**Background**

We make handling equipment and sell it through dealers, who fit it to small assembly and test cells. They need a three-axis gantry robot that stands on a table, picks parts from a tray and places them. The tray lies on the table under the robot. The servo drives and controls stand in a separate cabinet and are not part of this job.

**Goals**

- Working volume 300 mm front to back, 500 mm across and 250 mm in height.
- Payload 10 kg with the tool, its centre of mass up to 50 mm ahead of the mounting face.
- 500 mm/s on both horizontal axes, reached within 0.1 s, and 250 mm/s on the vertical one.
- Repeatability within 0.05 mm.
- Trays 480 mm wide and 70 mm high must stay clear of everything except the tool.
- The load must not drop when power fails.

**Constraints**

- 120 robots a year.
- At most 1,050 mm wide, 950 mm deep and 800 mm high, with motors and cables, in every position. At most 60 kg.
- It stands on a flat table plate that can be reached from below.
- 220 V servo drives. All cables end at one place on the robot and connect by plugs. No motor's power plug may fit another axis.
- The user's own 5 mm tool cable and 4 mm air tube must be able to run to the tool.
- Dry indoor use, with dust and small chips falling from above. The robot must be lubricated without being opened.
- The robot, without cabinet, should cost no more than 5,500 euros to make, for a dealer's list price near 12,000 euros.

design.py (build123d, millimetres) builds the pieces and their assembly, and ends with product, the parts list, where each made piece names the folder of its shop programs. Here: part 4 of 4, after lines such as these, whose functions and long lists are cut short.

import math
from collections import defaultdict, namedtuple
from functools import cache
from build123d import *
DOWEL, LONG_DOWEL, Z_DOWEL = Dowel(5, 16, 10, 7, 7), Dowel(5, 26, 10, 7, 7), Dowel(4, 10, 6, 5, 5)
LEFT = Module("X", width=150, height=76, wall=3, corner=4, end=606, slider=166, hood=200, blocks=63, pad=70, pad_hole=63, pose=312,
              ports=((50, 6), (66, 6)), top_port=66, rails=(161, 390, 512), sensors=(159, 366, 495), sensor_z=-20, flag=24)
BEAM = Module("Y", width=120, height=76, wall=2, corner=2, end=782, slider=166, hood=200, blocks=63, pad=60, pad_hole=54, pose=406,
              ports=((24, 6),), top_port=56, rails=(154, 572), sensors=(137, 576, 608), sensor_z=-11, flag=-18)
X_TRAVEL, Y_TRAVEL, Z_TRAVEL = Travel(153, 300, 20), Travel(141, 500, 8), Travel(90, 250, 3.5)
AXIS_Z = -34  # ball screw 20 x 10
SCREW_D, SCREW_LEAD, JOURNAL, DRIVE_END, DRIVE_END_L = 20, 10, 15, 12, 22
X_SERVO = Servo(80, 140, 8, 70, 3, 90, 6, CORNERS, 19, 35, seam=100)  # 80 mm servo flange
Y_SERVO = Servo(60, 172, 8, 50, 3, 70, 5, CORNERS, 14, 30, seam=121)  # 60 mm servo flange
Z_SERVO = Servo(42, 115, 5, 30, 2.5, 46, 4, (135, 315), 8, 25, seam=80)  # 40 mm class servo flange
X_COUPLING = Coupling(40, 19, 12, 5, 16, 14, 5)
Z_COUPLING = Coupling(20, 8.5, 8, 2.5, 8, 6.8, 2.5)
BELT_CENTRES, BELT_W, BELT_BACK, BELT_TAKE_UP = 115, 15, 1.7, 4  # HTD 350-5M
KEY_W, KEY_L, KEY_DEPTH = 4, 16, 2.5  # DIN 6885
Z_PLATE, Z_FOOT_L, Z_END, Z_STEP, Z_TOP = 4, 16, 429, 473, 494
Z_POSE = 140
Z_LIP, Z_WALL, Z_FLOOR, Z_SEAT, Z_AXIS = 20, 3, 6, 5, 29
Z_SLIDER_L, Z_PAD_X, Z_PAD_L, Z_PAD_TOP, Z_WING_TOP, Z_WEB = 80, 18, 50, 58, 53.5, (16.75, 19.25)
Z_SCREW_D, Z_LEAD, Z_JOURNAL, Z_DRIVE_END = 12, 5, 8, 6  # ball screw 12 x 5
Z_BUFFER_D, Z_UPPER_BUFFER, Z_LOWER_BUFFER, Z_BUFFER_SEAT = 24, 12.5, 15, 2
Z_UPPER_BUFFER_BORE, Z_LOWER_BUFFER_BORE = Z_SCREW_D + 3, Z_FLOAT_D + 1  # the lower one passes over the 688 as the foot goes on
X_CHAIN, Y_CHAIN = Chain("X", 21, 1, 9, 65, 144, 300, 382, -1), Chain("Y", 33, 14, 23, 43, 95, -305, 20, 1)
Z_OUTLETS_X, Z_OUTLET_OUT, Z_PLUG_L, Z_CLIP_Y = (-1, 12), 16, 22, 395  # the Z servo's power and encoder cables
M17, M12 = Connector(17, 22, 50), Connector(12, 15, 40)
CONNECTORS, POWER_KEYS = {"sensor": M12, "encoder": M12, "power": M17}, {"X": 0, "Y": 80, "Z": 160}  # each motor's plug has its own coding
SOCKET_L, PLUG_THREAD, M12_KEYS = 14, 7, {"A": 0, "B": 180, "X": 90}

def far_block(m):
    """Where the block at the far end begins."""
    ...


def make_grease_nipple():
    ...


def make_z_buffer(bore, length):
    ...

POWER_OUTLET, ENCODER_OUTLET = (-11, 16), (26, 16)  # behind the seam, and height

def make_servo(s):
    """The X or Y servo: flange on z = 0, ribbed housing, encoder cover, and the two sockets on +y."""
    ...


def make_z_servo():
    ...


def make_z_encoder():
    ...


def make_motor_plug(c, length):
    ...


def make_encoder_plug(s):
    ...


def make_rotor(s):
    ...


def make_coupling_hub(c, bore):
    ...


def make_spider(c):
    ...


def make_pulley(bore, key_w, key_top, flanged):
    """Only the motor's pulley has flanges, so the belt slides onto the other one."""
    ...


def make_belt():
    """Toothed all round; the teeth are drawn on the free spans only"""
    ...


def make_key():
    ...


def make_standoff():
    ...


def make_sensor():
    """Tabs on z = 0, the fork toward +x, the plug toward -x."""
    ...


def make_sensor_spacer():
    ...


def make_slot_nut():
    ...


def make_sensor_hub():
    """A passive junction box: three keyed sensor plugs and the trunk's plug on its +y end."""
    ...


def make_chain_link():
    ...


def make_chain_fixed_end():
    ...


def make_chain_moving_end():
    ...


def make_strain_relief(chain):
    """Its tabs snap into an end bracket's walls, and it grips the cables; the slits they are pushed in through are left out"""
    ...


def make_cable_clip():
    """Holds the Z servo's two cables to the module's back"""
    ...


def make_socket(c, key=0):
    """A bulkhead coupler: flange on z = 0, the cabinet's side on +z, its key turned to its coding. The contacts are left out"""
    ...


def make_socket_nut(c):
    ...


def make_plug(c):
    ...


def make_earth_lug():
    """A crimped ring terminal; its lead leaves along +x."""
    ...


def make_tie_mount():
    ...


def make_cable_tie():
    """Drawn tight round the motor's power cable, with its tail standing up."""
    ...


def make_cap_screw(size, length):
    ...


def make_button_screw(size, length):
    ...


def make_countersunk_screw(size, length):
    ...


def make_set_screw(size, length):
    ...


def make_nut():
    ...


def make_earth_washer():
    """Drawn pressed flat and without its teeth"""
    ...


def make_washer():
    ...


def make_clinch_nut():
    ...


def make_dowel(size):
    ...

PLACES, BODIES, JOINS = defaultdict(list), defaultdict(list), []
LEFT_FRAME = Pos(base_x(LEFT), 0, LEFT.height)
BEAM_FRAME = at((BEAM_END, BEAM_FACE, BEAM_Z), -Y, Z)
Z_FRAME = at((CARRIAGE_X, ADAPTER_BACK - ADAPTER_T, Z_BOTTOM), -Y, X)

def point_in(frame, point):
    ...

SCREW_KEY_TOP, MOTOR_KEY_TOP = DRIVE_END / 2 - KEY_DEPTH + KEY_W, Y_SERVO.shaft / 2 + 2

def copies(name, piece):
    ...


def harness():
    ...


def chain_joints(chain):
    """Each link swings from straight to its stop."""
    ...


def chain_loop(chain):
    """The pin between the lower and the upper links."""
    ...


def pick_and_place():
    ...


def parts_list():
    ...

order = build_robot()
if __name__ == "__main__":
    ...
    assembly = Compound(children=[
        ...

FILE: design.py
        *copies("Z lower buffer", make_z_buffer(Z_LOWER_BUFFER_BORE, Z_LOWER_BUFFER)),  # Z lower buffer
        *copies("X servo", make_servo(X_SERVO)),  # X servo
        *copies("Y servo", make_servo(Y_SERVO)),  # Y servo
        *copies("Z servo", make_z_servo()),  # Z servo
        *copies("Z encoder", make_z_encoder()),  # Z encoder
        *copies("X rotor", make_rotor(X_SERVO)),  # X rotor
        *copies("Y rotor", make_rotor(Y_SERVO)),  # Y rotor
        *copies("Z rotor", make_rotor(Z_SERVO)),  # Z rotor
        *copies("X motor hub", make_coupling_hub(X_COUPLING, X_SERVO.shaft)),  # X motor hub
        *copies("X screw hub", make_coupling_hub(X_COUPLING, DRIVE_END)),  # X screw hub
        *copies("X spider", make_spider(X_COUPLING)),  # X spider
        *copies("Z motor hub", make_coupling_hub(Z_COUPLING, Z_SERVO.shaft)),  # Z motor hub
        *copies("Z screw hub", make_coupling_hub(Z_COUPLING, Z_DRIVE_END)),  # Z screw hub
        *copies("Z spider", make_spider(Z_COUPLING)),  # Z spider
        *copies("Screw pulley", make_pulley(DRIVE_END, KEY_W, SCREW_KEY_TOP, flanged=False)),  # Screw pulley
        *copies("Motor pulley", make_pulley(Y_SERVO.shaft, 5, MOTOR_KEY_TOP, flanged=True)),  # Motor pulley
        *copies("Belt", make_belt()),  # Belt
        *copies("Key", make_key()),  # Key
        *copies("Standoff", make_standoff()),  # Standoff
        *copies("Fork sensor", make_sensor()),  # Fork sensor
        *copies("Slot nut", make_slot_nut()),  # Slot nut
        *copies("Sensor spacer", make_sensor_spacer()),  # Sensor spacer
        *copies("Sensor hub", make_sensor_hub()),  # Sensor hub
        *copies("Chain link", make_chain_link()),  # Chain link
        *copies("Chain fixed end", make_chain_fixed_end()),  # Chain fixed end
        *copies("Chain moving end", make_chain_moving_end()),  # Chain moving end
        *copies("X power socket", make_socket(M17, POWER_KEYS["X"])),  # X power socket
        *copies("Y power socket", make_socket(M17, POWER_KEYS["Y"])),  # Y power socket
        *copies("Z power socket", make_socket(M17, POWER_KEYS["Z"])),  # Z power socket
        *copies("X encoder socket", make_socket(M12, M12_KEYS["A"])),  # X encoder socket
        *copies("Y encoder socket", make_socket(M12, M12_KEYS["A"])),  # Y encoder socket
        *copies("Z encoder socket", make_socket(M12, M12_KEYS["X"])),  # Z encoder socket
        *copies("X sensor socket", make_socket(M12, M12_KEYS["A"])),  # X sensor socket
        *copies("Y sensor socket", make_socket(M12, M12_KEYS["B"])),  # Y sensor socket
        *copies("Z sensor socket", make_socket(M12, M12_KEYS["A"])),  # Z sensor socket
        *copies("Socket nut M17", make_socket_nut(M17)),  # Socket nut M17
        *copies("Socket nut M12", make_socket_nut(M12)),  # Socket nut M12
        *copies("X power plug", make_plug(M17)),  # X power plug
        *copies("Y power plug", make_plug(M17)),  # Y power plug
        *copies("Z power plug", make_plug(M17)),  # Z power plug
        *copies("X encoder plug", make_plug(M12)),  # X encoder plug
        *copies("Y encoder plug", make_plug(M12)),  # Y encoder plug
        *copies("Z encoder plug", make_plug(M12)),  # Z encoder plug
        *copies("X sensor plug", make_plug(M12)),  # X sensor plug
        *copies("Y sensor plug", make_plug(M12)),  # Y sensor plug
        *copies("Z sensor plug", make_plug(M12)),  # Z sensor plug
        *copies("X motor power plug", make_motor_plug(M17, POWER_OUTLET[1])),  # X motor power plug
        *copies("Y motor power plug", make_motor_plug(M17, POWER_OUTLET[1])),  # Y motor power plug
        *copies("X motor encoder plug", make_encoder_plug(X_SERVO)),  # X motor encoder plug
        *copies("Y motor encoder plug", make_encoder_plug(Y_SERVO)),  # Y motor encoder plug
        *copies("Z motor power plug", make_motor_plug(M12, Z_PLUG_L)),  # Z motor power plug
        *copies("Z motor encoder plug", make_motor_plug(M12, Z_PLUG_L)),  # Z motor encoder plug
        *copies("Tie mount", make_tie_mount()),  # Tie mount
        *copies("Cable tie", make_cable_tie()),  # Cable tie
        *copies("X strain relief", make_strain_relief(X_CHAIN)),  # X strain relief
        *copies("Y strain relief", make_strain_relief(Y_CHAIN)),  # Y strain relief
        *copies("Cable clip", make_cable_clip()),  # Cable clip
        *copies("Earth screw", make_button_screw(4, 8)),  # Earth screw
        *copies("Earth lug", make_earth_lug()),  # Earth lug
        *copies("Earth washer", make_earth_washer()),  # Earth washer
        *copies("Dowel", make_dowel(DOWEL)),  # Dowel
        *copies("Long dowel", make_dowel(LONG_DOWEL)),  # Long dowel
        *copies("Z dowel", make_dowel(Z_DOWEL)),  # Z dowel
        *copies("Grease nipple", make_grease_nipple()),  # Grease nipple
        *copies("Nut M5", make_nut()),  # Nut M5
        *copies("Washer M5", make_washer()),  # Washer M5
        *copies("Clinch nut M4", make_clinch_nut()),  # Clinch nut M4
        *copies("Cap screw M2.5x8", make_cap_screw(2.5, 8)),  # Cap screw M2.5x8
        *copies("Cap screw M3x8", make_cap_screw(3, 8)),  # Cap screw M3x8
        *copies("Cap screw M3x12", make_cap_screw(3, 12)),  # Cap screw M3x12
        *copies("Cap screw M3x16 with thread lock", make_cap_screw(3, 16)),  # Cap screw M3x16 with thread lock
        *copies("Cap screw M3x20", make_cap_screw(3, 20)),  # Cap screw M3x20
        *copies("Cap screw M4x8", make_cap_screw(4, 8)),  # Cap screw M4x8
        *copies("Cap screw M4x14", make_cap_screw(4, 14)),  # Cap screw M4x14
        *copies("Cap screw M4x16", make_cap_screw(4, 16)),  # Cap screw M4x16
        *copies("Cap screw M4x20", make_cap_screw(4, 20)),  # Cap screw M4x20
        *copies("Cap screw M4x50", make_cap_screw(4, 50)),  # Cap screw M4x50
        *copies("Cap screw M5x16", make_cap_screw(5, 16)),  # Cap screw M5x16
        *copies("Cap screw M5x16 with thread lock", make_cap_screw(5, 16)),  # Cap screw M5x16 with thread lock
        *copies("Cap screw M5x25", make_cap_screw(5, 25)),  # Cap screw M5x25
        *copies("Cap screw M6x20", make_cap_screw(6, 20)),  # Cap screw M6x20
        *copies("Cap screw M6x25", make_cap_screw(6, 25)),  # Cap screw M6x25
        *copies("Cap screw M6x30", make_cap_screw(6, 30)),  # Cap screw M6x30
        *copies("Cap screw M6x40", make_cap_screw(6, 40)),  # Cap screw M6x40
        *copies("Button screw M3x6 with thread lock", make_button_screw(3, 6)),  # Button screw M3x6 with thread lock
        *copies("Button screw M3x8", make_button_screw(3, 8)),  # Button screw M3x8
        *copies("Button screw M3x10", make_button_screw(3, 10)),  # Button screw M3x10
        *copies("Button screw M3x18", make_button_screw(3, 18)),  # Button screw M3x18
        *copies("Button screw M4x8 with thread lock", make_button_screw(4, 8)),  # Button screw M4x8 with thread lock
        *copies("Button screw M4x10 with thread lock", make_button_screw(4, 10)),  # Button screw M4x10 with thread lock
        *copies("Button screw M4x16", make_button_screw(4, 16)),  # Button screw M4x16
        *copies("Countersunk screw M3x10", make_countersunk_screw(3, 10)),  # Countersunk screw M3x10
        *copies("Countersunk screw M4x12", make_countersunk_screw(4, 12)),  # Countersunk screw M4x12
        *copies("Set screw M4x6", make_set_screw(4, 6)),  # Set screw M4x6
        *copies("Set screw M6x6 with thread lock", make_set_screw(6, 6)),  # Set screw M6x6 with thread lock
    ])

    x_ahead, y_right, z_below = LEFT.pose - X_TRAVEL.start, BEAM.pose - Y_TRAVEL.start, Z_POSE - Z_TRAVEL.start
    product = {
        "name": "three-axis linear gantry robot",
        "yearly": 120,
        "pieces": parts_list(),
        "bodies": dict(BODIES),
        "joins": JOINS,
        # The three ranges run from bumper to bumper; the working strokes are shorter by the over-travel
        "joints": [
            {"name": "X", "type": "slide", "on": "frame", "moves": "gantry", "at": point_in(LEFT_FRAME, (0, LEFT.pose, AXIS_Z)), "axis": [0, 1, 0], "range": [-x_ahead - X_TRAVEL.over, X_TRAVEL.stroke - x_ahead + X_TRAVEL.over]},
            {"name": "Y", "type": "slide", "on": "gantry", "moves": "carriage", "at": point_in(BEAM_FRAME, (0, BEAM.pose, AXIS_Z)), "axis": [1, 0, 0], "range": [y_right - Y_TRAVEL.stroke - Y_TRAVEL.over, y_right + Y_TRAVEL.over]},
            {"name": "Z", "type": "slide", "on": "carriage", "moves": "tool slide", "at": point_in(Z_FRAME, (0, Z_POSE, Z_AXIS)), "axis": [0, 0, 1], "range": [-z_below - Z_TRAVEL.over, Z_TRAVEL.stroke - z_below + Z_TRAVEL.over]},
            {"name": "X screw", "type": "hinge", "on": "frame", "moves": "X screw", "at": point_in(LEFT_FRAME, (0, far_block(LEFT), AXIS_Z)), "axis": [0, -1, 0]},
            {"name": "Y screw", "type": "hinge", "on": "gantry", "moves": "Y screw", "at": point_in(BEAM_FRAME, (0, far_block(BEAM), AXIS_Z)), "axis": [-1, 0, 0]},
            {"name": "Y rotor", "type": "hinge", "on": "gantry", "moves": "Y rotor", "at": point_in(BEAM_FRAME, (BELT_CENTRES, BEAM.end, AXIS_Z)), "axis": [-1, 0, 0]},
            {"name": "Z screw", "type": "hinge", "on": "carriage", "moves": "Z screw", "at": point_in(Z_FRAME, (0, Z_END, Z_AXIS)), "axis": [0, 0, -1]},
            *chain_joints(X_CHAIN), *chain_joints(Y_CHAIN),
        ],
        "loops": [chain_loop(X_CHAIN), chain_loop(Y_CHAIN)],
        "couples": [
            {"follows": "X screw", "drive": "X", "ratio": 360 / SCREW_LEAD, "between": ["X ball screw-1", "X ball nut-1"], "unit": True},
            {"follows": "Y screw", "drive": "Y", "ratio": 360 / SCREW_LEAD, "between": ["Y ball screw-1", "Y ball nut-1"], "unit": True},
            {"follows": "Y rotor", "drive": "Y screw", "between": ["Motor pulley-1", "Screw pulley-1"], "belt": "Belt-1"},
            {"follows": "Z screw", "drive": "Z", "ratio": 360 / Z_LEAD, "between": ["Z ball screw-1", "Z ball nut-1"], "unit": True},
        ],
        # Thrust = 2 pi x motor torque / lead, at 90% in the screw and 95% in the belt; the peak is three times the rated torque
        "drives": [
            {"joint": "X", "by": ["X servo-1", "X rotor-1"], "rated": 1350, "peak": 4050, "speed": 500},
            {"joint": "Y", "by": ["Y servo-1", "Y rotor-1"], "rated": 1020, "peak": 3060, "speed": 500},
            {"joint": "Z", "by": ["Z servo-1", "Z rotor-1"], "rated": 360, "peak": 1080, "speed": 250, "brake": True},
        ],
        "tools": [{"on": "Z slider-1", "at": point_in(Z_FRAME, (0, Z_POSE, Z_PAD_TOP)), "payload_kg": 10}],
        # Rails, all from the cabinet through the nine sockets of the connector panel; breaker, 24 V fuse and current limits are in the cabinet:
        #   220 V three-phase from servo drive X, 4.2 A rated, 12.6 A peak: X power cable, 4 x 0.75 mm2 with earth
        #   220 V three-phase from servo drive Y, 3.5 A rated, 10.5 A peak: Y power cable, 4 x 0.5 mm2 with earth, through the X chain
        #   220 V three-phase from servo drive Z, 1.1 A rated, 3.3 A peak: Z power cable, 6 x 0.34 mm2 with earth, through both chains
        #   24 V, 0.3 A from the brake relay to the Z brake: two cores of the Z power cable
        #   5 V, 0.15 A from each drive to its encoder: X, Y and Z encoder cables, three shielded pairs each
        #   24 V, 0.3 A from the controller to nine fork sensors, each to an input of its own: X directly, Y and Z by a hub and a trunk
        #   Earth: the cabinet's own lead to the panel's earth screw; from there a 2.5 mm2 lead through both chains bonds X tray, X chain bracket,
        #   Y tray and Y chain bracket. Their seats on the modules are masked in anodising; each servo has its own earth core besides.
        # The cabinet's two-channel stop button is of category 1: the drives brake X within 12 mm and Y within 10 at rated thrust, then the safety relay
        # takes their torque off and drops the Z brake. A limit fork stops its axis at peak thrust, within 4 mm; without mains the drives short their windings.
        "cables": harness(),
        "order": order,
        "show": pick_and_place(),
        "stands": False,
        "mounted": ["X body-1", "Guide body-1"],
        "spec": {"grams": 53000, "volts": 220, "watts": 1450},
    }
